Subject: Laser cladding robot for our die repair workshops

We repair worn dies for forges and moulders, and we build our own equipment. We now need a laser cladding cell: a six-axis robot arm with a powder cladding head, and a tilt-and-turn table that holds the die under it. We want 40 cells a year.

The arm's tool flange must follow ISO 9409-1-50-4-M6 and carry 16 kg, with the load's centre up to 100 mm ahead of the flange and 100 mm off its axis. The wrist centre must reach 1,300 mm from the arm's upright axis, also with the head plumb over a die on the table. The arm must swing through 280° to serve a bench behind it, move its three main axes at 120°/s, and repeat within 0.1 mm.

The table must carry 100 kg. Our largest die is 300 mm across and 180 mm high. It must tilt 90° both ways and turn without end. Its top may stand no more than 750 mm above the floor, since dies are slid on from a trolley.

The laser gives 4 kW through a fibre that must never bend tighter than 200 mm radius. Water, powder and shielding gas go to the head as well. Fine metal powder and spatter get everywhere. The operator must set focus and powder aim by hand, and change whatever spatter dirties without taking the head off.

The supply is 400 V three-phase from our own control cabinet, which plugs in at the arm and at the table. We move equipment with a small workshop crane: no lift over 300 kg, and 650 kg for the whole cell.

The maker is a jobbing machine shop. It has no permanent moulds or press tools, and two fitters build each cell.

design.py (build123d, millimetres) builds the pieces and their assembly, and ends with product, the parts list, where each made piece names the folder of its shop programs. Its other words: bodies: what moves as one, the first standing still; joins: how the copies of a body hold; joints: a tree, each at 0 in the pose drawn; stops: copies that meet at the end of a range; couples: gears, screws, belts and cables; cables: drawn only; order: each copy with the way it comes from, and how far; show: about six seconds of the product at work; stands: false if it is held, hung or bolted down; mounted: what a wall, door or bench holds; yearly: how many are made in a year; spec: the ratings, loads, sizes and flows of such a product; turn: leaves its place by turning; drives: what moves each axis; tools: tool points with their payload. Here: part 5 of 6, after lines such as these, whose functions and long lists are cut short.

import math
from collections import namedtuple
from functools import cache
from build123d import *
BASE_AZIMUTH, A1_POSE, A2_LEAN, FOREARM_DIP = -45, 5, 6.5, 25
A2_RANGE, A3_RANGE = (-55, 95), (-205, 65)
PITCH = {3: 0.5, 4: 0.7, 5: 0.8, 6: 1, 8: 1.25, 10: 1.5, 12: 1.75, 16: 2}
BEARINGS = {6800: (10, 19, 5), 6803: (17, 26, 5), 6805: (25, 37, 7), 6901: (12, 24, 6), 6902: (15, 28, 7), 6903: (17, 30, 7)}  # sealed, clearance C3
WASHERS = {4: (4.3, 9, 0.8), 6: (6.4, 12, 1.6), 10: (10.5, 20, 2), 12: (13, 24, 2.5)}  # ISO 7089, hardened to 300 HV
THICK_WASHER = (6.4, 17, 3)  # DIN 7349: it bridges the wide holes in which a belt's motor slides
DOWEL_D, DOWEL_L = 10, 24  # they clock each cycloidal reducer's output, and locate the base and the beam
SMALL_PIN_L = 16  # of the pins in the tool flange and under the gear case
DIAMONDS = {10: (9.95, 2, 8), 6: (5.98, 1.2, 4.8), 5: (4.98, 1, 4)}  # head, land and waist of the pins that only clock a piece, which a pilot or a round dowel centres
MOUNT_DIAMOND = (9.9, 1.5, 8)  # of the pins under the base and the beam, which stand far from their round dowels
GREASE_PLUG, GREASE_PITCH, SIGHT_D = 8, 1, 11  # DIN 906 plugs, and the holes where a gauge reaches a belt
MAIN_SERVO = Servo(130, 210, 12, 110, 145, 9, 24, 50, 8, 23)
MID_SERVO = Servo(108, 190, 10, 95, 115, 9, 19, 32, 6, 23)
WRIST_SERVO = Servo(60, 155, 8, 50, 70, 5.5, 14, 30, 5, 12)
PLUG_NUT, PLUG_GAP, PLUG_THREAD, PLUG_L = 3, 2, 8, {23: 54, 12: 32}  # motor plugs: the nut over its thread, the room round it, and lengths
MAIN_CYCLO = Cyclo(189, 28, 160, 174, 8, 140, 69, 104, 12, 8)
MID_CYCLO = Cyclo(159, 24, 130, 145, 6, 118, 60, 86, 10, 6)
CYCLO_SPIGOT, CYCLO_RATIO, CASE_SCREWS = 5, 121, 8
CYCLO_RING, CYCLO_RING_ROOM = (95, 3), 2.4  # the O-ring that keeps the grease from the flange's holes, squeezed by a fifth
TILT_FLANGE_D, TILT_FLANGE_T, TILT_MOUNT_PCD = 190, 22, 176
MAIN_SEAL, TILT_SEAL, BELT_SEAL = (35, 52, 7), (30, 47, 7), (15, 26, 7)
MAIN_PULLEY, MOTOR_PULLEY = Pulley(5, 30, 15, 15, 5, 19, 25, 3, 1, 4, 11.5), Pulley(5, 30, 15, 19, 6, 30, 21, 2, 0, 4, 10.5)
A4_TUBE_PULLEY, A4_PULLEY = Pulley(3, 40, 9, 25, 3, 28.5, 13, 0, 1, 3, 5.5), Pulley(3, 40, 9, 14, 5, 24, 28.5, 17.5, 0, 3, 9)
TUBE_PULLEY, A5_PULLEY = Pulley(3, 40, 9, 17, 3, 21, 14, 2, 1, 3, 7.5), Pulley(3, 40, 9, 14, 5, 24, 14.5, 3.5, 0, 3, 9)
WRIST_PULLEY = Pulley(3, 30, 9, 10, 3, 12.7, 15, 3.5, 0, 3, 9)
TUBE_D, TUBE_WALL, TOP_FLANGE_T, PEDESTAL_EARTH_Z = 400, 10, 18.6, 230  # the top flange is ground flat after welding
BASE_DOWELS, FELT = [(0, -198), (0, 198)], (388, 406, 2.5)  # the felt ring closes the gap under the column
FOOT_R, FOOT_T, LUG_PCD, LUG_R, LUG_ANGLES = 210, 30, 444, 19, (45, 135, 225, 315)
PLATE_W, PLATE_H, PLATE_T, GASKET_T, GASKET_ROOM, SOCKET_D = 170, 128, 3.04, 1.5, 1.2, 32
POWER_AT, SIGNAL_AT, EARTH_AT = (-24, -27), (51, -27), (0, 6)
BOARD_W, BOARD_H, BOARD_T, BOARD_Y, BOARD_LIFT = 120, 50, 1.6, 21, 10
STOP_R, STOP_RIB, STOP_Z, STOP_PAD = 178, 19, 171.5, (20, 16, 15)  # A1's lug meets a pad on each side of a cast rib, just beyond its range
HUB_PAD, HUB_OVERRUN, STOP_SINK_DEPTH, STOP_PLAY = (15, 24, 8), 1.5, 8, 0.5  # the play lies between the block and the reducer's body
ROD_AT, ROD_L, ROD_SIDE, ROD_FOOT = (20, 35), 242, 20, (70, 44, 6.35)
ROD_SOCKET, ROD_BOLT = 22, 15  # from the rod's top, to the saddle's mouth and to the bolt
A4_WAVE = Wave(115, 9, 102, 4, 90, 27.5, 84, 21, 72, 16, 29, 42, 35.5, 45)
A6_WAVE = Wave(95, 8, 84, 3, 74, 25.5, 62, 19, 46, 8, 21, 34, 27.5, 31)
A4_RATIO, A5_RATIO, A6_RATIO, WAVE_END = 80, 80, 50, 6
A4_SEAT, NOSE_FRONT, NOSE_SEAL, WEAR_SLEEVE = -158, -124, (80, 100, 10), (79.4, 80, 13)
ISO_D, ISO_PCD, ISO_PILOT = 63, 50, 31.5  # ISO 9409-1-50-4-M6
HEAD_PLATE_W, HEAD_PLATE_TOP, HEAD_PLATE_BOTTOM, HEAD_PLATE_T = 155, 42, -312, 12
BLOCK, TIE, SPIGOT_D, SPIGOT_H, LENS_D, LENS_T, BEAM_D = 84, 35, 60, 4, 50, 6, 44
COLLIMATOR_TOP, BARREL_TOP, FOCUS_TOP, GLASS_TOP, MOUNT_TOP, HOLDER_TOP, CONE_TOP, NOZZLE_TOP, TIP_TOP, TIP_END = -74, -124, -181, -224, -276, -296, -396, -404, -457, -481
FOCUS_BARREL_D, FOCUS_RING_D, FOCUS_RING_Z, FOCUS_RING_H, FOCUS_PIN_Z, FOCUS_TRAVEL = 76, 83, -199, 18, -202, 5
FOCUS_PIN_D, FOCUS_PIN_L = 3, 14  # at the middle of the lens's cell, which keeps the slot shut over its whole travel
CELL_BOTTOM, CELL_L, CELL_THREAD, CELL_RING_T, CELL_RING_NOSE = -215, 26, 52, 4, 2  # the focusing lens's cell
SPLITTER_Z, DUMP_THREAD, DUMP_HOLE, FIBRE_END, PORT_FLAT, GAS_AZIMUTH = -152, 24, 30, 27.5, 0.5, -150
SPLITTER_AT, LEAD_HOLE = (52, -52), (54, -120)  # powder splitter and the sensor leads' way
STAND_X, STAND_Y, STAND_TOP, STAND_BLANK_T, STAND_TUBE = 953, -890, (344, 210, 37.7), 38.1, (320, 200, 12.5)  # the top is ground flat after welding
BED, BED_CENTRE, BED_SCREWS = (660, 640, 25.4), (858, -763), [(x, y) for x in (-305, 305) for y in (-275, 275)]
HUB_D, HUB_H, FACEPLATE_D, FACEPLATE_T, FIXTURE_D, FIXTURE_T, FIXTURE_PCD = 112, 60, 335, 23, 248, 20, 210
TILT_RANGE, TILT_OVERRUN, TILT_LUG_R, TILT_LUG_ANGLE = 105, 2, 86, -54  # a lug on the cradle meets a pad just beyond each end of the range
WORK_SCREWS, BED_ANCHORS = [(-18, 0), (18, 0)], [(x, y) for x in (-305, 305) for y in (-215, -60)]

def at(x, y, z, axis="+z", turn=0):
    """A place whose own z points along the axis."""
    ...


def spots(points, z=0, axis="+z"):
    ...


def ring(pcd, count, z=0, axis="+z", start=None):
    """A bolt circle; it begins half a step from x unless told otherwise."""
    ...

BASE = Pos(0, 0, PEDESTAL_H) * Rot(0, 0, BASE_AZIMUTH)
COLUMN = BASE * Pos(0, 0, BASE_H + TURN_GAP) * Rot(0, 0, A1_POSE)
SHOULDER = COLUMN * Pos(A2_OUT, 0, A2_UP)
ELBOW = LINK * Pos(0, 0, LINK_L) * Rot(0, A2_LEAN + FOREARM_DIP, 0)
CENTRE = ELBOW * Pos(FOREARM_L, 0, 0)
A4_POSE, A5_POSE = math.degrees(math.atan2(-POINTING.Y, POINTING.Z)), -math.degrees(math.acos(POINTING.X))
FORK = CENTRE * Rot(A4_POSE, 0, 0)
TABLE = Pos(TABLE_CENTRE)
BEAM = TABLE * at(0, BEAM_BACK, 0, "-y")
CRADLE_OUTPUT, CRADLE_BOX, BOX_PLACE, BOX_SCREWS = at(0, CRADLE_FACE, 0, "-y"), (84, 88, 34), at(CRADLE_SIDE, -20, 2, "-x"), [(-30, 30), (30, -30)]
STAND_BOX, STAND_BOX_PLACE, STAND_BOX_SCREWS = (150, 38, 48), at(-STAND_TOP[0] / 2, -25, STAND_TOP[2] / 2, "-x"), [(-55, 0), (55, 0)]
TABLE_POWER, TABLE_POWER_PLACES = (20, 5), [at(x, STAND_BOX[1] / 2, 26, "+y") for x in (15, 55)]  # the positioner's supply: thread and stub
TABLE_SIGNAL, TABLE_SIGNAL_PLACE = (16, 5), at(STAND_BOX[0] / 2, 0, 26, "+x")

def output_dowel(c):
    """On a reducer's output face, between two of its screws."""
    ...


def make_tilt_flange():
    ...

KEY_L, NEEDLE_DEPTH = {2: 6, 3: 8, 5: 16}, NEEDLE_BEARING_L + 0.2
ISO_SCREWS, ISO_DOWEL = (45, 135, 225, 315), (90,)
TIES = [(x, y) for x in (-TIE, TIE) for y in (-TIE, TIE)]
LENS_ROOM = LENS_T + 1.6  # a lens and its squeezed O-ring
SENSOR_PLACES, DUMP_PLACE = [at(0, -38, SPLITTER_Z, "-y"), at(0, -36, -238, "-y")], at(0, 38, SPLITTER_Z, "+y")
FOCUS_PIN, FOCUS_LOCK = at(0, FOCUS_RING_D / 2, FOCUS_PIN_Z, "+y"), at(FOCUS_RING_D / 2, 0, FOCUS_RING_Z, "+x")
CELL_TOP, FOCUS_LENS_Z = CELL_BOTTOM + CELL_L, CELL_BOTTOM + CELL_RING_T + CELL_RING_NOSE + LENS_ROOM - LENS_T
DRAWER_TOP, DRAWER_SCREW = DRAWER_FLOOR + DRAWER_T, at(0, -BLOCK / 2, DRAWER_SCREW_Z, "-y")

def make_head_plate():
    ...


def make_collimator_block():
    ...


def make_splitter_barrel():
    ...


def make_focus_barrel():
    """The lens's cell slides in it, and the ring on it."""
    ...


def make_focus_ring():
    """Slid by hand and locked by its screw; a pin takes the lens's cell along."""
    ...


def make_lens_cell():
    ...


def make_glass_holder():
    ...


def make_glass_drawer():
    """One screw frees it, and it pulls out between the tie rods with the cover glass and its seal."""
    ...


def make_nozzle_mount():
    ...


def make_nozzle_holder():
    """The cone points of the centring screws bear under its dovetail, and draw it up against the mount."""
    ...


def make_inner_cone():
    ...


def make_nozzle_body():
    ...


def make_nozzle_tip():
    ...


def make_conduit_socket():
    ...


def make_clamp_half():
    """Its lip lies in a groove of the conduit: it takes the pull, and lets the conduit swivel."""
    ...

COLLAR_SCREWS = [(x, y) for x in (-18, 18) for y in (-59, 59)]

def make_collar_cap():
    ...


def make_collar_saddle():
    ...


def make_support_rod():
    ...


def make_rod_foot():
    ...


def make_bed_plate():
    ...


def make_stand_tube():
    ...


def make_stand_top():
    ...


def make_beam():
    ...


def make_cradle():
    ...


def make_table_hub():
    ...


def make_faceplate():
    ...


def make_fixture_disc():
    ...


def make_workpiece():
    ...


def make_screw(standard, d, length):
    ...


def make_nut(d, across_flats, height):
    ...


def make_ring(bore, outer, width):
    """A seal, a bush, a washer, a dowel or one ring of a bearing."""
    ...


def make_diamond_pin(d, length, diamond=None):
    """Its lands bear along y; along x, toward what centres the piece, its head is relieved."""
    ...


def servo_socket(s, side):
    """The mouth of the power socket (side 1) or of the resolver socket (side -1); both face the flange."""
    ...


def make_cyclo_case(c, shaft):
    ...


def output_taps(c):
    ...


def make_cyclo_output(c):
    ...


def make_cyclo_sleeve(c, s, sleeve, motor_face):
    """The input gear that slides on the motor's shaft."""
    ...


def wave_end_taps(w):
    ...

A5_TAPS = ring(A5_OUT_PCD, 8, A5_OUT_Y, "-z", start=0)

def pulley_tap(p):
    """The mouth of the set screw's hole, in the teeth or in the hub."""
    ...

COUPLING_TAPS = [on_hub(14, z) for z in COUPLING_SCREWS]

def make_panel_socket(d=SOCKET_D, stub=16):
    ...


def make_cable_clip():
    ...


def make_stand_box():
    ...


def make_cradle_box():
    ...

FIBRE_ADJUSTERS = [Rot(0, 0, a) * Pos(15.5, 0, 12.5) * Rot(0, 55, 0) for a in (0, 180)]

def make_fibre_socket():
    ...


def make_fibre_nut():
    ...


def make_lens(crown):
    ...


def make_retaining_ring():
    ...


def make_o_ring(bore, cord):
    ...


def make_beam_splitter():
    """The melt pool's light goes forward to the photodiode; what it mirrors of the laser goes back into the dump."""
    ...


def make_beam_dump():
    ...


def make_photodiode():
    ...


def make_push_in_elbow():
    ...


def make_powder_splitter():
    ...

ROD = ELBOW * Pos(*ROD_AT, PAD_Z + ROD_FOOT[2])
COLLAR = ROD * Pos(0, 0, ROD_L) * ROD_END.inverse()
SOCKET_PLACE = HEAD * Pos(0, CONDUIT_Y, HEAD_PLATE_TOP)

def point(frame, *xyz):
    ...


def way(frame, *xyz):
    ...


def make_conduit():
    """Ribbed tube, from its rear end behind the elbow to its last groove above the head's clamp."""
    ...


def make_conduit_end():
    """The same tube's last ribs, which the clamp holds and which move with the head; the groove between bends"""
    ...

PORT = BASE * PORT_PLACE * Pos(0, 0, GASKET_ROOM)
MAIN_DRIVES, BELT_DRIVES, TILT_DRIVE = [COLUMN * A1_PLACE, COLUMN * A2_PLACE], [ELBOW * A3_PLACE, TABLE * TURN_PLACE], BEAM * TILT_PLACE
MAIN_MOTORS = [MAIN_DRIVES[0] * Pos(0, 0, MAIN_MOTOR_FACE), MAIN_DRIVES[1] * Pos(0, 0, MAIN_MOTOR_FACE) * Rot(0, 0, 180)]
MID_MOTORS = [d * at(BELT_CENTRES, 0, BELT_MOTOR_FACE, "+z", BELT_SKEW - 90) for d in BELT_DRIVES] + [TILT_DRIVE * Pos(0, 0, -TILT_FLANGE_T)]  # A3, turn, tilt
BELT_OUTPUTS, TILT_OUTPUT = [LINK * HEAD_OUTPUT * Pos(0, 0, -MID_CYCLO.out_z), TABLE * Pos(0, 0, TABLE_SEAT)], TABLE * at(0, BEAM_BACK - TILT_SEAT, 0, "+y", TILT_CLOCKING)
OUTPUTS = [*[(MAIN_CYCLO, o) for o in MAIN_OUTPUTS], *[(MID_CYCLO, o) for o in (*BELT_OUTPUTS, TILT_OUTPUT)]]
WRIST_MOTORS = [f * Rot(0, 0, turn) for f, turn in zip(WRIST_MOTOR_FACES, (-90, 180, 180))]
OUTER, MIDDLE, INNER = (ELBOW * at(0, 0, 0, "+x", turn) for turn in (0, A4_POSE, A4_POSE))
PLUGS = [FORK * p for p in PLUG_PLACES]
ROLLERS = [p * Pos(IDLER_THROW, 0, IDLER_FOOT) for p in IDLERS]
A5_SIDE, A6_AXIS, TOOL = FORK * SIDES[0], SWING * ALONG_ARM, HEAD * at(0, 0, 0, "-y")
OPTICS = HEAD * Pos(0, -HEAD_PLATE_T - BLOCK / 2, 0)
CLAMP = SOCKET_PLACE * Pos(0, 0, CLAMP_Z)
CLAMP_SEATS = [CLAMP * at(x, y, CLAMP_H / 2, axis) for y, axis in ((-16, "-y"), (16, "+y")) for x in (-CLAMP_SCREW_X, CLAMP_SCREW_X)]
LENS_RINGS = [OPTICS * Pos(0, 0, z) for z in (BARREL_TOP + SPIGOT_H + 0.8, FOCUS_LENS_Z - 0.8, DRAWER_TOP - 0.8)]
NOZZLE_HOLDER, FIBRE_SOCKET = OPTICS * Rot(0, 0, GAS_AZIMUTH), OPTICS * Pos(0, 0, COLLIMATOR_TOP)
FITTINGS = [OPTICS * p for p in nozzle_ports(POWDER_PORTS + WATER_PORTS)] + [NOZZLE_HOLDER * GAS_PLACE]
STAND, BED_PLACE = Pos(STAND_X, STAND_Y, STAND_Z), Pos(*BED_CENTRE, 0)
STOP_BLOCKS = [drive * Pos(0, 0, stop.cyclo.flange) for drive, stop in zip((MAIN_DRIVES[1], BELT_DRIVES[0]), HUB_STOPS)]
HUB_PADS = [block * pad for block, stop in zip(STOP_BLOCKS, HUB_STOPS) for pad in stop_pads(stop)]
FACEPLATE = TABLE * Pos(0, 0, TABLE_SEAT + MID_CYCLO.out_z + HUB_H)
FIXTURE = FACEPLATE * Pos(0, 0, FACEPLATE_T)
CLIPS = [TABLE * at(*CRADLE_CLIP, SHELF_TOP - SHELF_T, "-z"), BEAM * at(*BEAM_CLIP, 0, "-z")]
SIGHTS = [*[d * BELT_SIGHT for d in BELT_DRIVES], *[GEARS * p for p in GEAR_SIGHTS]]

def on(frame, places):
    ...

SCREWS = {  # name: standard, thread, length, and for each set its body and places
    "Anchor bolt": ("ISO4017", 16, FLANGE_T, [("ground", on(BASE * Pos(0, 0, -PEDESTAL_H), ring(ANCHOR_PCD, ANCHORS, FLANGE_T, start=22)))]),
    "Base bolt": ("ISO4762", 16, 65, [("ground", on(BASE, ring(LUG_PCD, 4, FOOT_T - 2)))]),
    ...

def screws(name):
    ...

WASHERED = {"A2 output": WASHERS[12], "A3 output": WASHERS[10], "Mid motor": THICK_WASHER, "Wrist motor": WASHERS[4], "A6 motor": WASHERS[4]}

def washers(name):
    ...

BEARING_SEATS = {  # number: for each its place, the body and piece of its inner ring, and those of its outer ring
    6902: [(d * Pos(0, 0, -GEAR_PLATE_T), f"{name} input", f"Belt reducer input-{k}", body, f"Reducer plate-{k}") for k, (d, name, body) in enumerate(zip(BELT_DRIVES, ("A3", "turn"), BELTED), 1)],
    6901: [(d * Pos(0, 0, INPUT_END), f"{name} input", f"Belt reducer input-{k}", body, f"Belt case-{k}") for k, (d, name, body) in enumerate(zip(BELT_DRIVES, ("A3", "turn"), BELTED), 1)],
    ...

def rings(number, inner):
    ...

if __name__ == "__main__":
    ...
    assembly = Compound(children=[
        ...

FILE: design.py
        TOOL * Rot(0, 0, *ISO_DOWEL) * Pos(ISO_PCD / 2, 0, -SMALL_PIN_L / 2) * make_diamond_pin(6, SMALL_PIN_L),  # Tool dowel-1
        TOOL * make_head_plate(),  # Head plate-1
        OPTICS * make_collimator_block(),  # Collimator block-1
        OPTICS * make_splitter_barrel(),  # Splitter barrel-1
        OPTICS * make_focus_barrel(),  # Focus barrel-1
        OPTICS * make_focus_ring(),  # Focus ring-1
        OPTICS * FOCUS_PIN * Pos(0, 0, -FOCUS_PIN_L) * make_ring(0, FOCUS_PIN_D, FOCUS_PIN_L),  # Focus pin-1
        OPTICS * make_lens_cell(),  # Lens cell-1
        OPTICS * Pos(0, 0, CELL_BOTTOM) * make_retaining_ring(),  # Retaining ring-1
        OPTICS * make_glass_holder(),  # Glass holder-1
        OPTICS * make_glass_drawer(),  # Glass drawer-1
        OPTICS * make_nozzle_mount(),  # Nozzle mount-1
        NOZZLE_HOLDER * make_nozzle_holder(),  # Nozzle holder-1
        OPTICS * make_inner_cone(),  # Inner cone-1
        OPTICS * make_nozzle_body(),  # Nozzle body-1
        OPTICS * make_nozzle_tip(),  # Nozzle tip-1
        FIBRE_SOCKET * make_fibre_socket(),  # Fibre socket-1
        FIBRE_SOCKET * make_fibre_nut(),  # Fibre nut-1
        *[p * make_screw("ISO4762", 4, 5) for p in on(FIBRE_SOCKET, FIBRE_ADJUSTERS)],  # Fibre adjuster
        OPTICS * at(0, 0, BARREL_TOP + SPIGOT_H + LENS_ROOM, "-z") * make_lens(7.3),  # Collimating lens-1
        OPTICS * Pos(0, 0, FOCUS_LENS_Z) * make_lens(1.7),  # Focusing lens-1
        OPTICS * Pos(0, 0, DRAWER_TOP - LENS_ROOM) * make_lens(0),  # Cover glass-1
        *[p * make_o_ring(45, 2) for p in LENS_RINGS],  # Lens ring
        OPTICS * Pos(0, 0, FOCUS_TOP + SPIGOT_H) * make_beam_splitter(),  # Beam splitter-1
        OPTICS * DUMP_PLACE * make_beam_dump(),  # Beam dump-1
        *[p * make_photodiode() for p in on(OPTICS, SENSOR_PLACES)],  # Photodiode
        *[p * make_push_in_elbow() for p in FITTINGS],  # Elbow fitting
        TOOL * Pos(*SPLITTER_AT, HEAD_PLATE_T) * make_powder_splitter(),  # Powder splitter-1
        *[p * make_nut(5, 8, 4.7) for p in on(OPTICS, spots(TIES, COLLIMATOR_TOP))],  # Nut M5
        *[p * make_nut(5, 8, 4.7) for p in on(COLLAR, spots(COLLAR_SCREWS, -12, "-z"))],  # Nut M5
        ROD * at(0, -16, ROD_L - ROD_BOLT, "-y") * make_nut(5, 8, 4.7),  # Nut M5
        SOCKET_PLACE * make_conduit_socket(),  # Conduit socket-1
        *[CLAMP * Rot(0, 0, turn) * make_clamp_half() for turn in (0, 180)],  # Clamp half
        *[p * make_ring(*WASHERS[6]) for p in CLAMP_SEATS],  # Washer M6
        *[p * make_nut(6, 10, 5.2) for p in (*[s * Pos(0, 0, 1.6) for s in CLAMP_SEATS[2:]], PORT * Pos(*EARTH_AT, PLATE_T))],  # Nut M6
        ROD * Pos(0, 0, -ROD_FOOT[2]) * make_rod_foot(),  # Rod foot-1
        ROD * make_support_rod(),  # Support rod-1
        COLLAR * make_collar_saddle(),  # Collar saddle-1
        COLLAR * make_collar_cap(),  # Collar cap-1
        COLLAR * make_conduit(),  # Conduit-1
        SOCKET_PLACE * make_conduit_end(),  # Conduit end-1
        BED_PLACE * make_bed_plate(),  # Bed plate-1
        *[p * make_nut(16, 24, 14.8) for p in on(BED_PLACE, spots(BED_SCREWS, BED[2]))],  # Nut M16
        *[p * make_nut(16, 24, 14.8) for p in on(BASE, [Rot(0, 0, a) * at(LUG_PCD / 2, 0, -TOP_FLANGE_T, "-z", 30) for a in LUG_ANGLES])],  # Nut M16
        Pos(STAND_X, STAND_Y, BED[2]) * make_stand_tube(),  # Stand tube-1
        STAND * make_stand_top(),  # Stand top-1
        STAND * STAND_BOX_PLACE * make_stand_box(),  # Stand box-1
        *[p * make_panel_socket(*TABLE_POWER) for p in on(STAND * STAND_BOX_PLACE, TABLE_POWER_PLACES)],  # Table power socket
        STAND * STAND_BOX_PLACE * TABLE_SIGNAL_PLACE * make_panel_socket(*TABLE_SIGNAL),  # Table signal socket-1
        *[p * make_cable_clip() for p in CLIPS],  # Cable clip
        BEAM * make_beam(),  # Beam-1
        TILT_DRIVE * make_tilt_flange(),  # Tilt flange-1
        TILT_DRIVE * Pos(0, 0, -CYCLO_SPIGOT - 7) * make_ring(*TILT_SEAL),  # Tilt seal-1
        *[d * Pos(0, 0, CYCLO_RING_ROOM / 2 - CYCLO_SPIGOT) * make_o_ring(*CYCLO_RING) for d in (*MAIN_DRIVES, *BELT_DRIVES, TILT_DRIVE)],  # Reducer ring
        *[o * Pos(0, 0, c.out_z - DOWEL_L / 2) * output_dowel(c) * make_diamond_pin(DOWEL_D, DOWEL_L) for c, o in OUTPUTS],  # Reducer dowel
        TILT_DRIVE * make_cyclo_case(MID_CYCLO, TILT_SEAL[0]),  # Tilt reducer case-1
        TILT_OUTPUT * make_cyclo_output(MID_CYCLO),  # Tilt reducer output-1
        TILT_DRIVE * make_cyclo_sleeve(MID_CYCLO, MID_SERVO, TILT_SEAL[0], -TILT_FLANGE_T),  # Tilt reducer input-1
        TABLE * make_cradle(),  # Cradle-1
        TABLE * BOX_PLACE * make_cradle_box(),  # Cradle box-1
        FACEPLATE * Pos(0, 0, -HUB_H) * make_table_hub(),  # Table hub-1
        FACEPLATE * make_faceplate(),  # Faceplate-1
        FIXTURE * make_fixture_disc(),  # Fixture disc-1
        FIXTURE * Pos(0, 0, FIXTURE_T) * make_workpiece(),  # Workpiece-1
        *rings(6902, True),  # Bearing 6902 inner
        *rings(6902, False),  # Bearing 6902 outer
        *rings(6901, True),  # Bearing 6901 inner
        *rings(6901, False),  # Bearing 6901 outer
        *rings(6805, True),  # Bearing 6805 inner
        *rings(6805, False),  # Bearing 6805 outer
        *rings(6903, True),  # Bearing 6903 inner
        *rings(6903, False),  # Bearing 6903 outer
        *rings(6803, True),  # Bearing 6803 inner
        *rings(6803, False),  # Bearing 6803 outer
        *rings(6800, True),  # Bearing 6800 inner
        *rings(6800, False),  # Bearing 6800 outer
        *screws("Anchor bolt"),  # Anchor bolt
        *screws("Base bolt"),  # Base bolt
        *screws("Port screw"),  # Port screw
        *screws("Stand-off screw"),  # Stand-off screw
        *screws("Board screw"),  # Board screw
        *screws("Main case screw"),  # Main case screw
        *screws("Main motor screw"),  # Main motor screw
        *screws("A1 flange screw"),  # A1 flange screw
        *screws("A2 flange screw"),  # A2 flange screw
        *screws("A1 output screw"),  # A1 output screw
        *screws("A2 output screw"),  # A2 output screw
        *screws("A3 output screw"),  # A3 output screw
        *screws("Stop lug"),  # Stop lug
        *screws("A2 stop screw"),  # A2 stop screw
        *screws("A3 stop screw"),  # A3 stop screw
        *screws("Cap screw"),  # Cap screw
        *screws("Hood screw"),  # Hood screw
        *screws("Mark screw"),  # Mark screw
        *screws("Lid screw"),  # Lid screw
        *screws("Link cover screw"),  # Link cover screw
        *screws("Nameplate screw"),  # Nameplate screw
        *screws("Mid case screw"),  # Mid case screw
        *screws("Mid motor screw"),  # Mid motor screw
        *screws("Tail screw"),  # Tail screw
        *screws("Plate screw"),  # Plate screw
        *screws("Forearm screw"),  # Forearm screw
        *screws("Holder screw"),  # Holder screw
        *screws("Nose screw"),  # Nose screw
        *screws("Gear case screw"),  # Gear case screw
        *screws("Wrist motor screw"),  # Wrist motor screw
        *screws("A6 motor screw"),  # A6 motor screw
        *screws("Motor cover screw"),  # Motor cover screw
        *screws("A4 case screw"),  # A4 case screw
        *screws("Input hub screw"),  # Input hub screw
        *screws("Fork screw"),  # Fork screw
        *screws("Plug screw"),  # Plug screw
        *screws("A5 case screw"),  # A5 case screw
        *screws("Hub set screw"),  # Hub set screw
        *screws("Pulley set screw"),  # Pulley set screw
        *screws("Swing screw"),  # Swing screw
        *screws("Wrist cover screw"),  # Wrist cover screw
        *screws("A6 case screw"),  # A6 case screw
        *screws("A6 input screw"),  # A6 input screw
        *screws("Tool flange screw"),  # Tool flange screw
        *screws("Head plate screw"),  # Head plate screw
        *screws("Block screw"),  # Block screw
        *screws("Tie rod"),  # Tie rod
        *screws("Socket screw"),  # Socket screw
        *screws("Clamp bolt"),  # Clamp bolt
        *screws("Collar bolt"),  # Collar bolt
        *screws("Rod bolt"),  # Rod bolt
        *screws("Foot screw"),  # Foot screw
        *screws("Levelling screw"),  # Levelling screw
        *screws("Beam bolt"),  # Beam bolt
        *screws("Tilt flange screw"),  # Tilt flange screw
        *screws("Cradle screw"),  # Cradle screw
        *screws("Table screw"),  # Table screw
        *screws("Fixture screw"),  # Fixture screw
        *screws("Work screw"),  # Work screw
        *screws("Bed anchor"),  # Bed anchor
        *screws("Earth bolt"),  # Earth bolt
        *screws("Lug screw"),  # Lug screw
        *screws("Box screw"),  # Box screw
        *screws("Power socket screw"),  # Power socket screw
        *screws("Harness clamp screw"),  # Harness clamp screw
        *screws("Pedestal earth bolt"),  # Pedestal earth bolt
        *screws("Grease plug"),  # Grease plug
        *screws("Tilt motor screw"),  # Tilt motor screw
        *screws("Idler screw"),  # Idler screw
        *screws("Focus screw"),  # Focus screw
        *screws("Drawer screw"),  # Drawer screw
        *screws("Centring screw"),  # Centring screw
        *screws("Table stud"),  # Table stud
        *screws("Clip screw"),  # Clip screw
        *washers("A2 output"),  # A2 output washer
        *washers("A3 output"),  # A3 output washer
        *washers("Mid motor"),  # Mid motor washer
        *washers("Wrist motor"),  # Wrist motor washer
        *washers("A6 motor"),  # A6 motor washer
    ])


# ================================================================ Pieces
PAINT, DARK, BLACK, BRIGHT = "#8c8c8c paint", "#5a5a5a paint", "#262626 paint", "aluminium"
S235, IRON, A356, AL, SHEET_AL = "mild steel S235", "cast iron", "aluminium A356", "aluminium 6061-T6", "aluminium 5052-H32"

MADE = {  # material and finish: pieces
    (S235, BLACK): "Floor flange, Pedestal tube, Top flange", (S235, DARK): "Stand tube, Support rod, Rod foot", (S235, "#b4b4b4 paint"): "Bed plate, Stand top",
    (S235, "zinc steel"): "Connector plate", (IRON, PAINT): "Base, Column", (IRON, DARK): "Beam, Cradle", (A356, PAINT): "Link, Elbow housing, Forearm",
    (AL, PAINT): "Drum cap, Reducer plate, Belt case, Nose, Fork, Swing body", (AL, BRIGHT): "Gear case, Motor spacer, Focus barrel, Focus ring, Nozzle holder, Bearing disc",
    (AL, "#6e6e6e paint"): "Head plate", (AL, "#2a2a2a paint"): "Collimator block, Splitter barrel, Nozzle mount", (AL, "#707070 paint"): "Glass holder, Glass drawer",
    (SHEET_AL, PAINT): "Link cover, Hub lid, Elbow lid", (SHEET_AL, BRIGHT): "Nameplate",
    ("steel C45", "blackened steel"): "Main flange, Tilt flange, Table hub, Fixture disc, Input hub, Bearing plug", ("steel C45", "steel"): "Faceplate, Outer tube, Middle tube",
    ("alloy steel 42CrMo4", "steel"): "A5 cross shaft, A6 cross shaft, A6 input shaft, Tool flange", ("hardened shaft steel", "steel"): "Inner shaft", ("brass C360", "brass"): "Lens cell", ("rubber NBR", "black rubber"): "Port gasket",
    ("copper", "nickel"): "Inner cone, Nozzle body, Nozzle tip", ("PA12", "#8c8c8c plastic"): "Near hood, Far hood, Wrist cover", ("PA12", "#3c3c3c plastic"): "Motor cover",
    ("PA12", "#262626 plastic"): "Zero mark, Hose holder, Conduit socket, Clamp half, Collar cap, Collar saddle", ("FR4", "green"): "Feedback board",
    ("alloy steel 42CrMo4", "blackened steel"): "A2 stop block, A3 stop block",
}


def threads(places, d, depth, male=False, pitch=None):
    return [{"male": male, "d": d, "pitch": pitch or PITCH[d], "from": list(p.position), "to": list(point(p, 0, 0, -depth))} for p in places]


def pulley_thread(p):
    return threads([pulley_tap(p)], p.screw, pulley_tap(p).position.Y - p.bore / 2)


def bought(name, material, finish, grams, **more):
    return {"bought": name, "material": material, "finish": finish, "grams": grams, **more}


SERVO_PARTS = ("case", "stator", "rotor", "brake", "resolver", "sockets")
REDUCER_PARTS = ("case", "output", "input")


def servo_unit(prefix, name, grams, s):
    looks = (("aluminium", "#242424 paint", 0.255), ("steel", "copper", 0.4), ("steel", "steel", 0.18), ("steel", "blackened steel", 0.12), ("steel", "steel", 0.03), ("zinc", "nickel", 0.015))
    parts = {f"{prefix} servo {part}": bought(name, material, finish, round(grams * share)) for part, (material, finish, share) in zip(SERVO_PARTS, looks)}
    parts[f"{prefix} servo sockets"]["threads"] = threads([servo_socket(s, side) for side in (1, -1)], s.plug, PLUG_THREAD + 2, True, 1)
    return parts


def motor_plug(name, grams, s):
    return bought(f"keyed cable plug M{s.plug}, screened, {name}", "zinc", "nickel", grams, threads=threads([Location()], s.plug, PLUG_THREAD, pitch=1))


def pulley(p, material, grams):
    return bought(f"timing pulley GT {p.pitch} mm, {p.teeth} teeth, {p.belt} mm belt, one flange, bore {p.bore}, keyway", material, material.split()[0], grams, threads=pulley_thread(p))


def timing_belt(p, teeth, grams):
    return bought(f"timing belt GT {p.pitch} mm, glass cords, {p.belt} wide, endless, {teeth * p.pitch} long, {teeth} teeth", "rubber", "black rubber", grams, flexible=True)


def reducer_unit(prefix, name, grams, output_threads, input_threads=()):
    return {f"{prefix} reducer {part}": bought(name, "alloy steel", "steel", g, **({"threads": t} if t else {})) for part, g, t in zip(REDUCER_PARTS, grams, ((), output_threads, input_threads))}


def wave_unit(prefix, name, grams, w):
    return reducer_unit(prefix, name, grams, threads(ring(w.out_pcd, w.out_n, w.out_z), 4, 9), threads(wave_end_taps(w), 3, 5.5))


PIECES = {name: {"folder": name.lower().replace(" ", "_"), "material": material, "finish": finish} for (material, finish), names in MADE.items() for name in names.split(", ")}
PIECES["Workpiece"] = bought("die insert that is being clad", "tool steel", "steel", 560, threads=threads(spots(WORK_SCREWS, 0, "-z"), 6, 14))  # the customer's work, screwed to the fixture and no part of the product
PIECES["Bed plate"]["threads"] = threads(spots(BED_SCREWS, BED[2]), 16, BED[2])
PIECES["Nozzle mount"]["threads"] = threads(spots(TIES, MOUNT_TOP), 5, MOUNT_TOP - HOLDER_TOP)
PIECES["Nozzle holder"]["threads"] = threads([Pos(0, 0, CONE_TOP + 16)], 36, 16, pitch=1.5)
PIECES["Lens cell"]["threads"] = threads([Pos(0, 0, CELL_BOTTOM + CELL_RING_T + 1)], CELL_THREAD, CELL_RING_T + 1, pitch=1)
PIECES["Inner cone"]["threads"] = threads([Pos(0, 0, CONE_TOP + 13)], 36, 10, True, 1.5) + threads([Pos(0, 0, NOZZLE_TOP - 3)], 48, 8, True, 1.5)
PIECES["Nozzle body"]["threads"] = threads([Pos(0, 0, NOZZLE_TOP)], 48, 13, pitch=1.5)
PIECES |= {name: {"bought": f"{standard} {'' if standard == 'TAPPING' else 'M'}{d}x{length}"} for name, (standard, d, length, _) in SCREWS.items()}
PIECES |= {name: bought("concrete anchor M16, hexagon head", "steel", "zinc steel", 70, threads=threads([Location()], 16, SCREWS[name][2], True))
           for name in ("Anchor bolt", "Bed anchor")}  # they go 100 deep into the floor, and are drawn only down to it
PIECES |= {f"{name} washer": {"bought": f"ISO7089 M{SCREWS[name + ' screw'][1]}"} for name in WASHERED}
PIECES["Mid motor washer"] = bought("thick washer DIN 7349, %.1f x %d x %d" % THICK_WASHER, "steel", "zinc steel", 4.6)
PIECES |= {f"Bearing {number} {side}": {"bought": f"BEARING {number}"} for number in BEARINGS for side in ("inner", "outer")}
PIECES |= {f"Nut M{d}": {"bought": f"ISO4032 M{d}"} for d in (5, 6, 16)}
PIECES |= {f"Key {w}": bought(f"parallel key DIN 6885 A {w} x {w} x {length}", "steel C45", "steel", round(0.007 * w * w * length, 1)) for w, length in KEY_L.items()}
PIECES |= {f"{name} seal": bought("radial shaft seal %d x %d x %d" % size, "rubber FKM", "black rubber", g) for name, size, g in (("Main", MAIN_SEAL, 15), ("Tilt", TILT_SEAL, 13), ("Belt", BELT_SEAL, 5), ("Nose", NOSE_SEAL, 50))}
PIECES |= servo_unit("Main", "AC servo motor 130 mm, 400 V, 2.5 kW, 8 N m at 3000 rpm, 4500 at most, with 24 V brake 16 N m and resolver", 11000, MAIN_SERVO)
PIECES |= servo_unit("Mid", "AC servo motor 108 mm, 400 V, 1.4 kW, 4.5 N m at 3000 rpm, 4500 at most, with 24 V brake 8 N m and resolver", 6500, MID_SERVO)
PIECES |= servo_unit("Wrist", "AC servo motor 60 mm, 400 V, 0.6 kW, 1.3 N m at 4500 rpm, 6000 at most, with 24 V brake 2 N m and resolver", 1800, WRIST_SERVO)
PIECES |= reducer_unit("Main", "cycloidal reducer, size 80, 121 to 1, 784 N m", (4300, 5000, 300), threads(output_taps(MAIN_CYCLO), 12, 22))
PIECES |= reducer_unit("Belt", "cycloidal reducer, size 42, 121 to 1, 412 N m, with input shaft", (2900, 3400, 140), threads(output_taps(MID_CYCLO), 10, 22))
PIECES |= reducer_unit("Tilt", "cycloidal reducer, size 42, 121 to 1, 412 N m, with input sleeve", (2900, 3400, 180), threads(output_taps(MID_CYCLO), 10, 22))
PIECES |= wave_unit("A4", "strain wave reducer, hollow unit 25, 80 to 1, 63 N m, bore 29, wide output", (1330, 520, 200), A4_WAVE)
PIECES |= wave_unit("A6", "strain wave reducer, hollow unit 20, 50 to 1, 25 N m, bore 21, 8 holes", (900, 280, 120), A6_WAVE)
PIECES |= reducer_unit("A5", "strain wave reducer, flat unit 25, 80 to 1, 44 N m, with input shaft", (580, 420, 70), threads(A5_TAPS, 4, 9))
PIECES |= {
    "Plate dowel": {"bought": "ISO2338 6x60"}, "Gear case dowel": {"bought": f"ISO2338 5x{SMALL_PIN_L}"}, "Lens ring": {"bought": "ORING 45x2"},
    "Washer M6": {"bought": "ISO7089 M6"}, "Reducer ring": {"bought": "ORING %dx%d" % CYCLO_RING},
    "Mount dowel": {"bought": f"ISO2338 {DOWEL_D}x{DOWEL_L}"}, "Focus pin": {"bought": f"ISO2338 {FOCUS_PIN_D}x{FOCUS_PIN_L}"},
    **{name: bought(f"diamond locating pin {d} x {length}, hardened and ground, shank m6, head {DIAMONDS[d][0]}", "steel", "steel", grams)
       for name, d, length, grams in (("Reducer dowel", DOWEL_D, DOWEL_L, 12), ("Tool dowel", 6, SMALL_PIN_L, 3), ("Gear case pin", 5, SMALL_PIN_L, 2))},
    "Mount pin": bought(f"diamond locating pin {DOWEL_D} x {DOWEL_L}, hardened and ground, shank m6, head {MOUNT_DIAMOND[0]}", "steel", "steel", 12),
    "Grease plug": bought("taper screw plug DIN906 M8x1, steel, hexagon socket 4", "steel", "zinc steel", 2.5, threads=threads([Location()], GREASE_PLUG, 8, True, GREASE_PITCH)),
    "Centring screw": bought("set screw ISO 4027 M6 x 20, cone point", "steel", "blackened steel", 3, threads=threads([Location()], 6, 17.5, True)),
    "Stop buffer": bought("buffer pad %d x %d x %d, polyurethane, 92 Shore A" % STOP_PAD, "TPU", "black rubber", 6),
    "Hub buffer": bought("buffer pad %d x %d x %d, polyurethane, 92 Shore A" % HUB_PAD, "TPU", "black rubber", 4),
    "Felt ring": bought("sealing felt %d x %d x %.1f, greased" % FELT, "felt", "#3c3c3c plastic", 8),
    "Harness clamp": bought("cable clamp block 60 x 20 x 56, split, with gripping inserts for 12 leads", "PA6", "#262626 plastic", 60),
    "Cable clip": bought("P-clip 16 x 12, rubber lined, for M5", "steel", "zinc steel", 8), "Blanking plug": bought("rubber blanking plug for an 11 mm hole", "rubber", "black rubber", 1),
    "Large power plug": motor_plug("8 poles, 630 V 30 A", 110, MAIN_SERVO), "Large resolver plug": motor_plug("12 poles, 160 V 7 A", 100, MAIN_SERVO),
    "Small power plug": motor_plug("6 poles, 630 V 12 A", 25, WRIST_SERVO), "Small resolver plug": motor_plug("8 poles, 30 V 2 A", 22, WRIST_SERVO),
    "Power socket": bought("keyed heavy-duty socket, bulkhead housing 16 B, 40 crimp poles and earth, 500 V 16 A", "aluminium", "#8c8c8c paint", 330),  # three phases and a brake pair for each of six motors
    "Signal socket": bought("keyed panel socket M32, 44 poles, 60 V 3 A", "zinc", "nickel", 110, threads=threads([Location()], SOCKET_D, 16, True, 1.5)),
    "Socket nut": bought("panel nut M32 x 1.5", "brass", "nickel", 14, threads=threads([Pos(0, 0, 5)], SOCKET_D, 5, pitch=1.5)),
    "Harness grommet": bought("oblong slit grommet 36 x 62 x 44, for 12 leads", "rubber", "black rubber", 50),
    "Drum grommet": bought("sleeve grommet 25 x 12", "rubber", "black rubber", 3), "Lead grommet": bought("sleeve grommet 10 x 12", "rubber", "black rubber", 1),
    "Stand-off": bought("hexagon stand-off M3 x 10, tapped through", "brass", "brass", 1.5, threads=threads([Pos(0, 0, BOARD_LIFT)], 3, BOARD_LIFT)),
    "Input pulley": pulley(MAIN_PULLEY, "steel", 210), "Motor pulley": pulley(MOTOR_PULLEY, "steel", 190), "Wrist pulley": pulley(WRIST_PULLEY, "aluminium 6061", 18),
    "A4 pulley": pulley(A4_PULLEY, "aluminium 6061", 42), "A4 tube pulley": pulley(A4_TUBE_PULLEY, "aluminium 6061", 19),
    "A5 pulley": pulley(A5_PULLEY, "aluminium 6061", 31), "Tube pulley": pulley(TUBE_PULLEY, "aluminium 6061", 28),
    # Pull at the drives' peak torque: main belt 350 N of the 420 that it may carry; A4 120, A5 105 and wrist 130 of 180
    "Main belt": timing_belt(MAIN_PULLEY, 81, 24), "A4 belt": timing_belt(A4_PULLEY, 82, 5), "A5 belt": timing_belt(A5_PULLEY, 82, 5), "Wrist belt": timing_belt(WRIST_PULLEY, 91, 6),
    "Idler stud": bought("eccentric belt idler 16 x 11, flanged, on needles", "steel", "steel", 6), "Idler roller": bought("eccentric belt idler 16 x 11, flanged, on needles", "steel", "steel", 12),
    "Tube bevel": bought("hardened mitre gear, module 2, 20 teeth, bore 17, keyway", "alloy steel", "steel", 60),
    "Cross bevel": bought("hardened mitre gear, module 2, 20 teeth, bore 10, keyway", "alloy steel", "steel", 70),
    "Small bevel": bought("hardened mitre gear, module 1, 20 teeth, bore 8, keyway", "alloy steel", "steel", 11),
    "Coupling": bought("metal bellows coupling 28 x 33, 3 N m, yields 0.5 endwise, bores 8 and 14, keyways", "steel", "steel", 95, threads=threads(COUPLING_TAPS[:1], 4, 7) + threads(COUPLING_TAPS[1:], 4, 10)),
    "Needle bearing cup": bought("drawn cup needle bearing HK0808, 8 x 12 x 8", "case-hardened sheet steel", "bright steel", 1.49),
    "Needle bearing needles": bought("drawn cup needle bearing HK0808, 8 x 12 x 8", "bearing steel 100Cr6 needles in a steel cage", "bright steel", 1.22),
    "Thrust washer": bought("thrust washer 8 x 16 x 1, PTFE on bronze", "bronze", "bronze", 1.2),
    "Wear sleeve": bought("hardened and ground wear sleeve 80 x 13, for a shaft seal", "stainless steel", "steel", 8),
    "Steady bush": bought("wrapped composite bush 8 x 10 x 10", "steel", "steel", 2),  # halves the inner shaft's span: it would whirl at 10,000 rpm, and runs at 4,200
    "Fibre socket": bought("fibre receptacle with lock nut, 4 kW, M20 x 1.5", "stainless steel", "#2a2a2a paint", 180, threads=threads([Location()], 20, 12, True, 1.5) + threads([Pos(0, 0, 56)], 20, 10, True, 1.5) + threads(FIBRE_ADJUSTERS, 4, 5)),
    "Fibre nut": bought("fibre receptacle with lock nut, 4 kW, M20 x 1.5", "stainless steel", "chrome", 90, threads=threads([Pos(0, 0, 58)], 20, 12, pitch=1.5)),
    "Fibre adjuster": bought("fibre receptacle with lock nut, 4 kW, M20 x 1.5", "stainless steel", "chrome", 2, threads=threads([Location()], 4, 5, True)),
    "Retaining ring": bought("lens retaining ring M52 x 1", "aluminium", "#2a2a2a paint", 8, threads=threads([Pos(0, 0, CELL_RING_T)], CELL_THREAD, CELL_RING_T, True, 1)),
    "Beam dump": bought("finned beam dump, 50 W, M24 x 1.5", "aluminium", "#2a2a2a paint", 100, threads=threads([Location()], DUMP_THREAD, 10, True, 1.5)),
    "Collimating lens": bought("fused silica lens 50 mm, f 75 mm, coated", "glass", "clear", 32), "Focusing lens": bought("fused silica lens 50 mm, f 290 mm, coated", "glass", "clear", 28),
    "Cover glass": bought("fused silica window 50 x 6, coated", "glass", "clear", 26), "Beam splitter": bought("45 degree beam splitter in a 52 mm cell, coated to pass 99.7% of the laser", "aluminium", "#2a2a2a paint", 90),
    "Photodiode": bought("photodiode sensor M8, 24 V", "stainless steel", "chrome", 12, threads=threads([Location()], 8, 12, True)),
    "Elbow fitting": bought("push-in elbow M5, 4 mm tube, swivelling, 10 bar", "brass", "nickel", 7, threads=threads([Location()], 5, 4, True)),
    "Powder splitter": bought("powder splitter, 1 line to 4, M5 stud", "aluminium", "#6e6e6e paint", 18, threads=threads([Location()], 5, 8, True)),
    **{name: bought("corrugated robot conduit, polyamide, 100 mm", "PA6", "#2e2e2e plastic", grams, flexible=True) for name, grams in (("Conduit", 770), ("Conduit end", 30))},
    "Stand box": bought("junction box %d x %d x %d with terminals" % STAND_BOX, "aluminium", BLACK, 380, threads=threads(TABLE_POWER_PLACES, *TABLE_POWER, pitch=1.5) + threads([TABLE_SIGNAL_PLACE], *TABLE_SIGNAL, pitch=1.5)),
    "Table power socket": bought("keyed panel socket M23, 8 poles, 630 V 30 A, M20 stub", "zinc", "nickel", 55, threads=threads([Location()], *TABLE_POWER, True, 1.5)),  # one for each motor and its brake
    "Table signal socket": bought("keyed panel socket M17, 17 poles, 60 V 3 A, M16 stub", "zinc", "nickel", 35, threads=threads([Location()], *TABLE_SIGNAL, True, 1.5)),  # both resolvers and their screens
    "Cradle box": bought("junction box %d x %d x %d with terminals" % CRADLE_BOX, "aluminium", DARK, 330),  # for the leads of the customer's fixture
}


# ================================================================ Bodies and joints
def copies(name, *numbers):
    return [f"{name}-{k}" for k in numbers or (1,)]


def servo(prefix, k, parts=SERVO_PARTS):
    return [f"{prefix} servo {part}-{k}" for part in parts]


def plugs(size, k):
    return [f"{size} {kind} plug-{k}" for kind in ("power", "resolver")]


def reducer(prefix, k=1):
    return [f"{prefix} reducer {part}-{k}" for part in REDUCER_PARTS]


def bearing(number, k):
    return [f"Bearing {number} {side}-{k}" for side in ("inner", "outer")]


def needle_bearing(k):
    return [f"Needle bearing {part}-{k}" for part in ("cup", "needles")]


def screw_set(name, k=1):
    groups = SCREWS[name][3]
    first = sum(len(places) for _, places in groups[:k - 1])
    return copies(name, *range(first + 1, first + 1 + len(groups[k - 1][1])))


def washer_set(name, k=1):
    return [copy.replace(" screw", " washer") for copy in screw_set(name, k)]


def listed(text):
    """Copies by name; one without a number is the first."""
    return [name if name.rpartition("-")[2].isdigit() else f"{name}-1" for name in text.split(", ")]


def belt_housing(k):
    return listed(f"Reducer plate-{k}, Belt case-{k}, Belt seal-{k}, Reducer ring-{k + 2}, Belt reducer case-{k}, Main belt-{k}, Blanking plug-{k}") + copies("Plate dowel", 2 * k - 1, 2 * k) + servo("Mid", k, STILL) + plugs("Large", k + 2)


STILL = ("case", "stator", "brake", "resolver", "sockets")
BODIES = {
    "ground": [],
    "column": listed("Column, Drum cap, Harness grommet, Drum grommet, Near hood, Far hood, Zero mark, A2 stop block, Hub buffer-1, Hub buffer-2") + [c for k in (1, 2) for c in listed(f"Main flange-{k}, Main seal-{k}, Reducer ring-{k}, Main reducer case-{k}") + servo("Main", k, STILL) + plugs("Large", k)],
    "A1 rotor": listed("Main servo rotor-1, Main reducer input-1"), "A2 rotor": listed("Main servo rotor-2, Main reducer input-2"),
    "link": listed("Link, Link cover, Nameplate, Hub lid, Elbow lid, Main reducer output-2, Belt reducer output-1, Reducer dowel-2, Reducer dowel-3"),
    "elbow": listed("Elbow housing, Forearm, Hose holder, Gear case, Gear case dowel, Gear case pin, Motor spacer, Motor cover, A4 belt, A5 belt, Nose, Nose seal, A4 reducer case, Rod foot, Support rod, Collar saddle, Collar cap, Conduit")
    + belt_housing(1) + [c for k in (1, 2, 3) for c in servo("Wrist", k, STILL) + plugs("Small", k)] + copies("Nut M5", *range(5, 10)) + copies("Blanking plug", 3, 4) + listed("A3 stop block, Hub buffer-3, Hub buffer-4"),
    "A3 input": listed("Belt reducer input-1, Key 5-1, Input pulley-1"), "A3 rotor": listed("Mid servo rotor-1, Motor pulley-1"),
    "fork": listed("Fork, Wear sleeve, A4 reducer output, Bearing disc, A5 reducer case") + copies("Wrist cover", 1, 2) + copies("Bearing plug", 1, 2, 3) + copies("Wrist belt", 1, 2) + copies("Idler stud", 1, 2),
    "A5 roller": listed("Idler roller-1"), "A6 roller": listed("Idler roller-2"),
    "A4 shaft": listed("Outer tube, Input hub, A4 tube pulley, A4 reducer input, Key 3-1, Key 3-2"), "A4 rotor": listed("Wrist servo rotor-1, A4 pulley"),
    "swing": listed("Swing body, A5 reducer output, A6 reducer case"),
    "A5 input": listed("A5 reducer input, Wrist pulley-4, Key 3-8"), "A5 cross": listed("A5 cross shaft, Cross bevel, Wrist pulley-1, Key 3-5, Key 3-9"),
    "A5 tube": listed("Middle tube, Tube bevel, Tube pulley, Key 3-3, Key 3-4, Thrust washer, Steady bush") + needle_bearing(1) + needle_bearing(2), "A5 rotor": listed("Wrist servo rotor-2, A5 pulley"),
    "head": listed("Tool flange, A6 reducer output, Tool dowel, Head plate, Collimator block, Splitter barrel, Focus barrel, Glass holder, Glass drawer, Nozzle mount, Nozzle holder, Inner cone, Nozzle body, Nozzle tip, "
                   "Fibre socket, Fibre nut, Collimating lens, Cover glass, Beam splitter, Beam dump, Powder splitter, Conduit socket, Conduit end, Lead grommet")
    + copies("Lens ring", 1, 3) + copies("Fibre adjuster", 1, 2) + copies("Photodiode", 1, 2) + copies("Elbow fitting", *range(1, 8)) + copies("Nut M5", 1, 2, 3, 4) + copies("Clamp half", 1, 2) + copies("Nut M6", 1, 2)
    + copies("Washer M6", 1, 2, 3, 4),
    "focus": listed("Focus ring, Focus pin, Lens cell, Focusing lens, Lens ring-2, Retaining ring"),
    "A6 input": listed("A6 input shaft, A6 reducer input, Small bevel-4, Key 2-5"), "A6 idler": listed("A6 cross shaft-2, Small bevel-3, Wrist pulley-3, Key 2-4, Key 3-7"),
    "A6 cross": listed("A6 cross shaft-1, Small bevel-2, Wrist pulley-2, Key 2-3, Key 3-6"), "A6 rotor": listed("Wrist servo rotor-3, Coupling, Inner shaft, Small bevel-1, Key 2-1, Key 2-2"),
    "cradle": listed("Cradle, Cradle box, Cable clip-1, Tilt reducer output, Reducer dowel-5") + belt_housing(2), "tilt rotor": listed("Mid servo rotor-3, Tilt reducer input"),
    "table": listed("Table hub, Faceplate, Fixture disc, Workpiece, Belt reducer output-2, Reducer dowel-4"),
    "turn input": listed("Belt reducer input-2, Key 5-2, Input pulley-2"), "turn rotor": listed("Mid servo rotor-2, Motor pulley-2"),
}
JOINS = [[*listed(pair), "weld"] for pair in ("Floor flange, Pedestal tube", "Top flange, Pedestal tube", "Rod foot, Support rod", "Bed plate, Stand tube", "Stand top, Stand tube")]  # MIG fillets
JOINS += [[*listed(pair), "press"] for pair in (
    "Harness grommet, Column", "Drum grommet, Column", "Lead grommet, Head plate",
    "Main seal-1, Main flange-1", "Main seal-2, Main flange-2", "Belt seal-1, Reducer plate-1", "Belt seal-2, Reducer plate-2", "Tilt seal, Tilt flange", "Nose seal, Nose",
    "Main reducer input-1, Main servo rotor-1", "Main reducer input-2, Main servo rotor-2", "Tilt reducer input, Mid servo rotor-3",  # keyed push fits with retaining compound
    "Input hub, Outer tube",  # it is keyed; the light press only locates it
    "Reducer dowel-1, Main reducer output-1", "Reducer dowel-2, Main reducer output-2", "Reducer dowel-3, Belt reducer output-1", "Reducer dowel-4, Belt reducer output-2", "Reducer dowel-5, Tilt reducer output",
    "Mount dowel-1, Top flange", "Mount pin-1, Top flange", "Mount dowel-2, Stand top", "Mount pin-2, Stand top", "Focus pin, Focus ring", "Wear sleeve, Fork",
    "Blanking plug-1, Belt case-1", "Blanking plug-2, Belt case-2", "Blanking plug-3, Gear case", "Blanking plug-4, Gear case",
    "Needle bearing cup-1, Middle tube", "Needle bearing cup-2, Middle tube", "Tool dowel, Tool flange", "Gear case dowel, Elbow housing",
    "Gear case pin, Elbow housing", "Plate dowel-1, Belt case-1", "Plate dowel-2, Belt case-1", "Plate dowel-3, Belt case-2", "Plate dowel-4, Belt case-2")]
KEYED = {5: "Belt reducer input-1, Belt reducer input-2", 2: "Inner shaft, Inner shaft, A6 cross shaft-1, A6 cross shaft-2, A6 input shaft",
         3: "Outer tube, Outer tube, Middle tube, Middle tube, A5 cross shaft, A6 cross shaft-1, A6 cross shaft-2, A5 reducer input, A5 cross shaft"}
JOINS += [[f"Key {width}-{k}", shaft, "press"] for width, shafts in KEYED.items() for k, shaft in enumerate(listed(shafts), 1)]
JOINS += [[*listed(pair), "glue"] for pair in (  # retaining compound; the mitre gears are keyed as well
    "Tube bevel, Middle tube", "Cross bevel, A5 cross shaft", "Small bevel-1, Inner shaft", "Small bevel-2, A6 cross shaft-1", "Small bevel-3, A6 cross shaft-2", "Small bevel-4, A6 input shaft",
    "Steady bush, Middle tube", "Bearing disc, A4 reducer output")]
JOINS += [[*listed(pair), "glue"] for pair in ("Stop buffer-1, Base", "Stop buffer-2, Base", "Stop buffer-3, Beam", "Stop buffer-4, Beam", "Felt ring, Base")]  # the casting takes the lug's blow; the glue only keeps the pads in place
JOINS += [[f"Hub buffer-{k}", f"A{axis} stop block-1", "glue"] for k, axis in enumerate((2, 2, 3, 3), 1)]
JOINS += [["Nozzle tip-1", "Nozzle body-1", "braze"]]  # the tip closes the water jacket
for name, (_, _, _, groups) in SCREWS.items():
    for k, (body, _) in enumerate(groups, 1):
        BODIES[body] += screw_set(name, k) + (washer_set(name, k) if name.removesuffix(" screw") in WASHERED else [])
FLOATING = listed("Bearing 6805 outer-1, Bearing 6903 outer-1")  # greased, and free to slide in their seats
for number, rows in BEARING_SEATS.items():
    for k, (_, *holders) in enumerate(rows, 1):
        for copy, body, piece, how in zip(bearing(number, k), holders[::2], holders[1::2], ("press", "glue")):
            BODIES[body].append(copy)
            if copy not in FLOATING:
                JOINS.append([copy, piece, how])


def hinge(name, carrier, body, frame, limits=None, pose=0, axis=(0, 0, 1)):
    joint = {"name": name, "type": "hinge", "on": carrier, "moves": body, "at": list(frame.position), "axis": list(way(frame, *axis))}
    return joint | ({"range": [round(limit - pose, 1) for limit in limits]} if limits else {})


def spindle(name, carrier, frame):
    return hinge(name, carrier, name, frame)


Y_AXIS, X_AXIS = (0, 1, 0), (1, 0, 0)
# The ranges are the arm's own. With the head's conduit on, the controller keeps the wrist within what the conduit's loop pays out,
# and a wire beside the fibre shuts the laser off if it is overdrawn.
JOINTS = [
    hinge("A1", "ground", "column", COLUMN, (-165, 165), A1_POSE), hinge("A2", "column", "link", SHOULDER, A2_RANGE, -A2_LEAN, Y_AXIS),
    hinge("A3", "link", "elbow", ELBOW, A3_RANGE, A2_LEAN + FOREARM_DIP, Y_AXIS), hinge("A4", "elbow", "fork", CENTRE, (-180, 180), A4_POSE, X_AXIS),
    hinge("A5", "fork", "swing", FORK, (-120, 120), A5_POSE, Y_AXIS), hinge("A6", "swing", "head", TOOL, (-360, 360)),
    hinge("tilt", "ground", "cradle", TABLE, (-TILT_RANGE, TILT_RANGE), 0, Y_AXIS), hinge("turn", "cradle", "table", TABLE),
    spindle("A1 rotor", "column", MAIN_MOTORS[0]), spindle("A2 rotor", "column", MAIN_MOTORS[1]), spindle("A3 input", "elbow", BELT_DRIVES[0]), spindle("A3 rotor", "elbow", MID_MOTORS[0]),
    spindle("A4 shaft", "elbow", OUTER), spindle("A4 rotor", "elbow", WRIST_MOTORS[0]),
    # The A5 tube and the A6 rotor are counted from the fork and the A6 idler from the swing body. Their motors stand on the elbow, so the controller
    # adds each degree of A4 to the A5 and A6 motors, and each degree of A5 to the A6 motor
    spindle("A5 input", "fork", A5_SIDE), spindle("A5 cross", "fork", PLUGS[0]), spindle("A5 tube", "fork", MIDDLE), spindle("A5 rotor", "elbow", WRIST_MOTORS[1]),
    spindle("A6 input", "swing", A6_AXIS), spindle("A6 idler", "swing", PLUGS[2]), spindle("A6 cross", "fork", PLUGS[1]), spindle("A6 rotor", "fork", WRIST_MOTORS[2]),
    spindle("A5 roller", "fork", ROLLERS[0]), spindle("A6 roller", "fork", ROLLERS[1]),
    {"name": "focus", "type": "slide", "on": "head", "moves": "focus", "at": list(point(OPTICS, 0, 0, FOCUS_RING_Z)), "axis": [0, 0, 1], "range": [-FOCUS_TRAVEL, FOCUS_TRAVEL], "holds_by": listed("Focus screw, Focus barrel")},
    spindle("tilt rotor", "ground", TILT_DRIVE), spindle("turn input", "cradle", BELT_DRIVES[1]), spindle("turn rotor", "cradle", MID_MOTORS[1]),
]
STOPS = [{"joint": "focus", "at": travel, "between": ["Lens cell-1", other]} for travel, other in ((-FOCUS_TRAVEL, "Glass holder-1"), (FOCUS_TRAVEL, "Focus barrel-1"))]


def geared(follows, drive, ratio, pair, **more):
    return {"follows": follows, "drive": drive, "ratio": ratio, "between": listed(pair), **more}


def belted(follows, drive, pair, belt, **more):
    return {"follows": follows, "drive": drive, "between": listed(pair), "belt": belt, **more}


COUPLES = [
    geared("A1 rotor", "A1", CYCLO_RATIO, "Main reducer input-1, Main reducer output-1", unit=True), geared("A2 rotor", "A2", -CYCLO_RATIO, "Main reducer input-2, Main reducer output-2", unit=True),
    geared("A3 input", "A3", CYCLO_RATIO, "Belt reducer input-1, Belt reducer case-1", unit=True), belted("A3 rotor", "A3 input", "Motor pulley-1, Input pulley-1", "Main belt-1"),
    geared("A4 shaft", "A4", -A4_RATIO, "A4 reducer input, A4 reducer output", unit=True), belted("A4 rotor", "A4 shaft", "A4 pulley, A4 tube pulley", "A4 belt-1"),
    geared("A5 input", "A5", -A5_RATIO, "A5 reducer input, A5 reducer output", unit=True), belted("A5 cross", "A5 input", "Wrist pulley-1, Wrist pulley-4", "Wrist belt-1"),
    geared("A5 tube", "A5 cross", 1, "Tube bevel, Cross bevel"), belted("A5 rotor", "A5 tube", "A5 pulley, Tube pulley", "A5 belt-1"),
    geared("A6 input", "A6", -A6_RATIO, "A6 reducer input, A6 reducer output", unit=True), geared("A6 idler", "A6 input", -1, "Small bevel-3, Small bevel-4"),
    belted("A6 cross", "A6 idler", "Wrist pulley-2, Wrist pulley-3", "Wrist belt-2"), geared("A6 rotor", "A6 cross", 1, "Small bevel-1, Small bevel-2"),
    belted("A5 roller", "A5 cross", "Idler roller-1, Wrist pulley-1", "Wrist belt-1", crossed=True), belted("A6 roller", "A6 cross", "Idler roller-2, Wrist pulley-2", "Wrist belt-2", crossed=True),
    geared("tilt rotor", "tilt", CYCLO_RATIO, "Tilt reducer input, Tilt reducer output", unit=True),
    geared("turn input", "turn", CYCLO_RATIO, "Belt reducer input-2, Belt reducer output-2", unit=True), belted("turn rotor", "turn input", "Motor pulley-2, Input pulley-2", "Main belt-2"),
]
# Rated torque is the lesser of the reducer's and of motor x ratio x efficiency (0.8 cycloidal, 0.65 strain wave with its gears); the turn's is set lower.
# The A6 motor turns with A5 as well as with A4
DRIVES = [{"joint": joint, "by": servo(prefix, k, ("case", "rotor")), "rated": rated, "peak": peak, "speed": speed, "brake": True, **more} for joint, prefix, k, rated, peak, speed, more in (
    ("A1", "Main", 1, 770, 1500, 150, {}), ("A2", "Main", 2, 770, 1960, 140, {}), ("A3", "Mid", 1, 412, 800, 150, {}), ("A4", "Wrist", 1, 63, 120, 330, {}),
    ("A5", "Wrist", 2, 44, 96, 330, {"with": "A4"}), ("A6", "Wrist", 3, 25, 56, 500, {"with": "A4"}), ("tilt", "Mid", 3, 412, 500, 60, {}), ("turn", "Mid", 2, 200, 250, 120, {}))]


# ================================================================ Order of assembly
def put(what, frame=Location(), towards=(0, 0, 1), travel=60):
    """One step; the copies come from that side of the frame."""
    return {"put": listed(what) if isinstance(what, str) and what[0] != "@" else [what] if isinstance(what, str) else what, "from": list(way(frame, *towards)), "travel": travel}


def screw_in(name, k=1, travel=None):
    _, _, length, groups = SCREWS[name]
    return put(screw_set(name, k), groups[k - 1][1][0], travel=travel or length + 2)


def slid_in(name, ways):
    """Screws under an overhang: each comes from its own side, and then goes in."""
    _, _, length, ((_, places),) = SCREWS[name]
    return [{"put": [copy], "path": [list(way(place, 0, 0, length + 2)), list(side)]} for copy, place, side in zip(screw_set(name), places, ways)]


def group(name, *steps):
    return {"group": name, "steps": list(steps)}


BACK = (0, 0, -1)


def washered(name, k=1):
    return [put(washer_set(name, k), SCREWS[name][3][k - 1][1][0], travel=20), screw_in(name, k)]


def plug_in(size, k, motor, moves=((20, 0, 0),)):
    return {"put": plugs(size, k), "path": [list(way(motor, *move)) for move in ((0, 0, PLUG_THREAD + 2), *moves)]}


def grease_plugs(k):
    """Of the reducer numbered k."""
    return [screw_in("Grease plug", 2 * k - 1), screw_in("Grease plug", 2 * k)]


def coaxial_drive(name, k, frame, flange, seal, gearing, motor, case_screws, motor_screws):
    return group(name, put(flange), put(f"{seal}, Reducer ring-{k}", frame), put(gearing, frame), screw_in(*case_screws), put(f"Reducer dowel-{k}", frame), put(motor, frame, BACK), screw_in(*motor_screws), *grease_plugs(k))


def belt_drive(name, k):
    """The reducer's input gear comes loose, and stands on the anvil while its bearings are pressed on; their outer rings then slip into plate and case.
    The belt goes on the input pulley, the case over both, and the motor's pulley into the belt's slack loop."""
    d = BELT_DRIVES[k - 1]
    return [group(f"{name} motor", put(servo("Mid", k)), put(f"Motor pulley-{k}", d), screw_in("Hub set screw", k + 3, 14)),
            group(f"{name} case", put(f"Belt case-{k}"), put(copies("Plate dowel", 2 * k - 1, 2 * k), d, travel=70)),
            group(f"{name} shaft", put(f"Belt reducer input-{k}"), put(bearing(6902, k), d, BACK),  # a stop on the press sleeve sets its depth
                  put(f"Key 5-{k}", d, X_AXIS, 10), put(f"Input pulley-{k}", d, BACK), screw_in("Hub set screw", k + 1, 18), put(bearing(6901, k), d, BACK)),
            group(name, put(f"Reducer plate-{k}"), put(f"Belt seal-{k}, Reducer ring-{k + 2}", d), put(f"Belt reducer case-{k}, Belt reducer output-{k}", d), screw_in("Mid case screw", k), put(f"Reducer dowel-{k + 2}", d),
                  put(f"@{name} shaft", d, BACK, 80), put(f"Main belt-{k}", d, BACK), put(f"@{name} case", d, BACK), screw_in("Tail screw", k),
                  put(f"@{name} motor", d, BACK), *washered("Mid motor screw", k), put(f"Blanking plug-{k}", SIGHTS[k - 1], travel=10), *grease_plugs(k + 2))]


def hub_stop(axis, k):
    """The pads are glued to the block, which goes on the reducer before the link covers it."""
    return [group(f"{axis} stop", put(f"{axis} stop block"), *[put(f"Hub buffer-{n}", HUB_PADS[n - 1], travel=12) for n in (2 * k - 1, 2 * k)]),
            put(f"@{axis} stop", STOP_BLOCKS[k - 1]), screw_in(f"{axis} stop screw")]
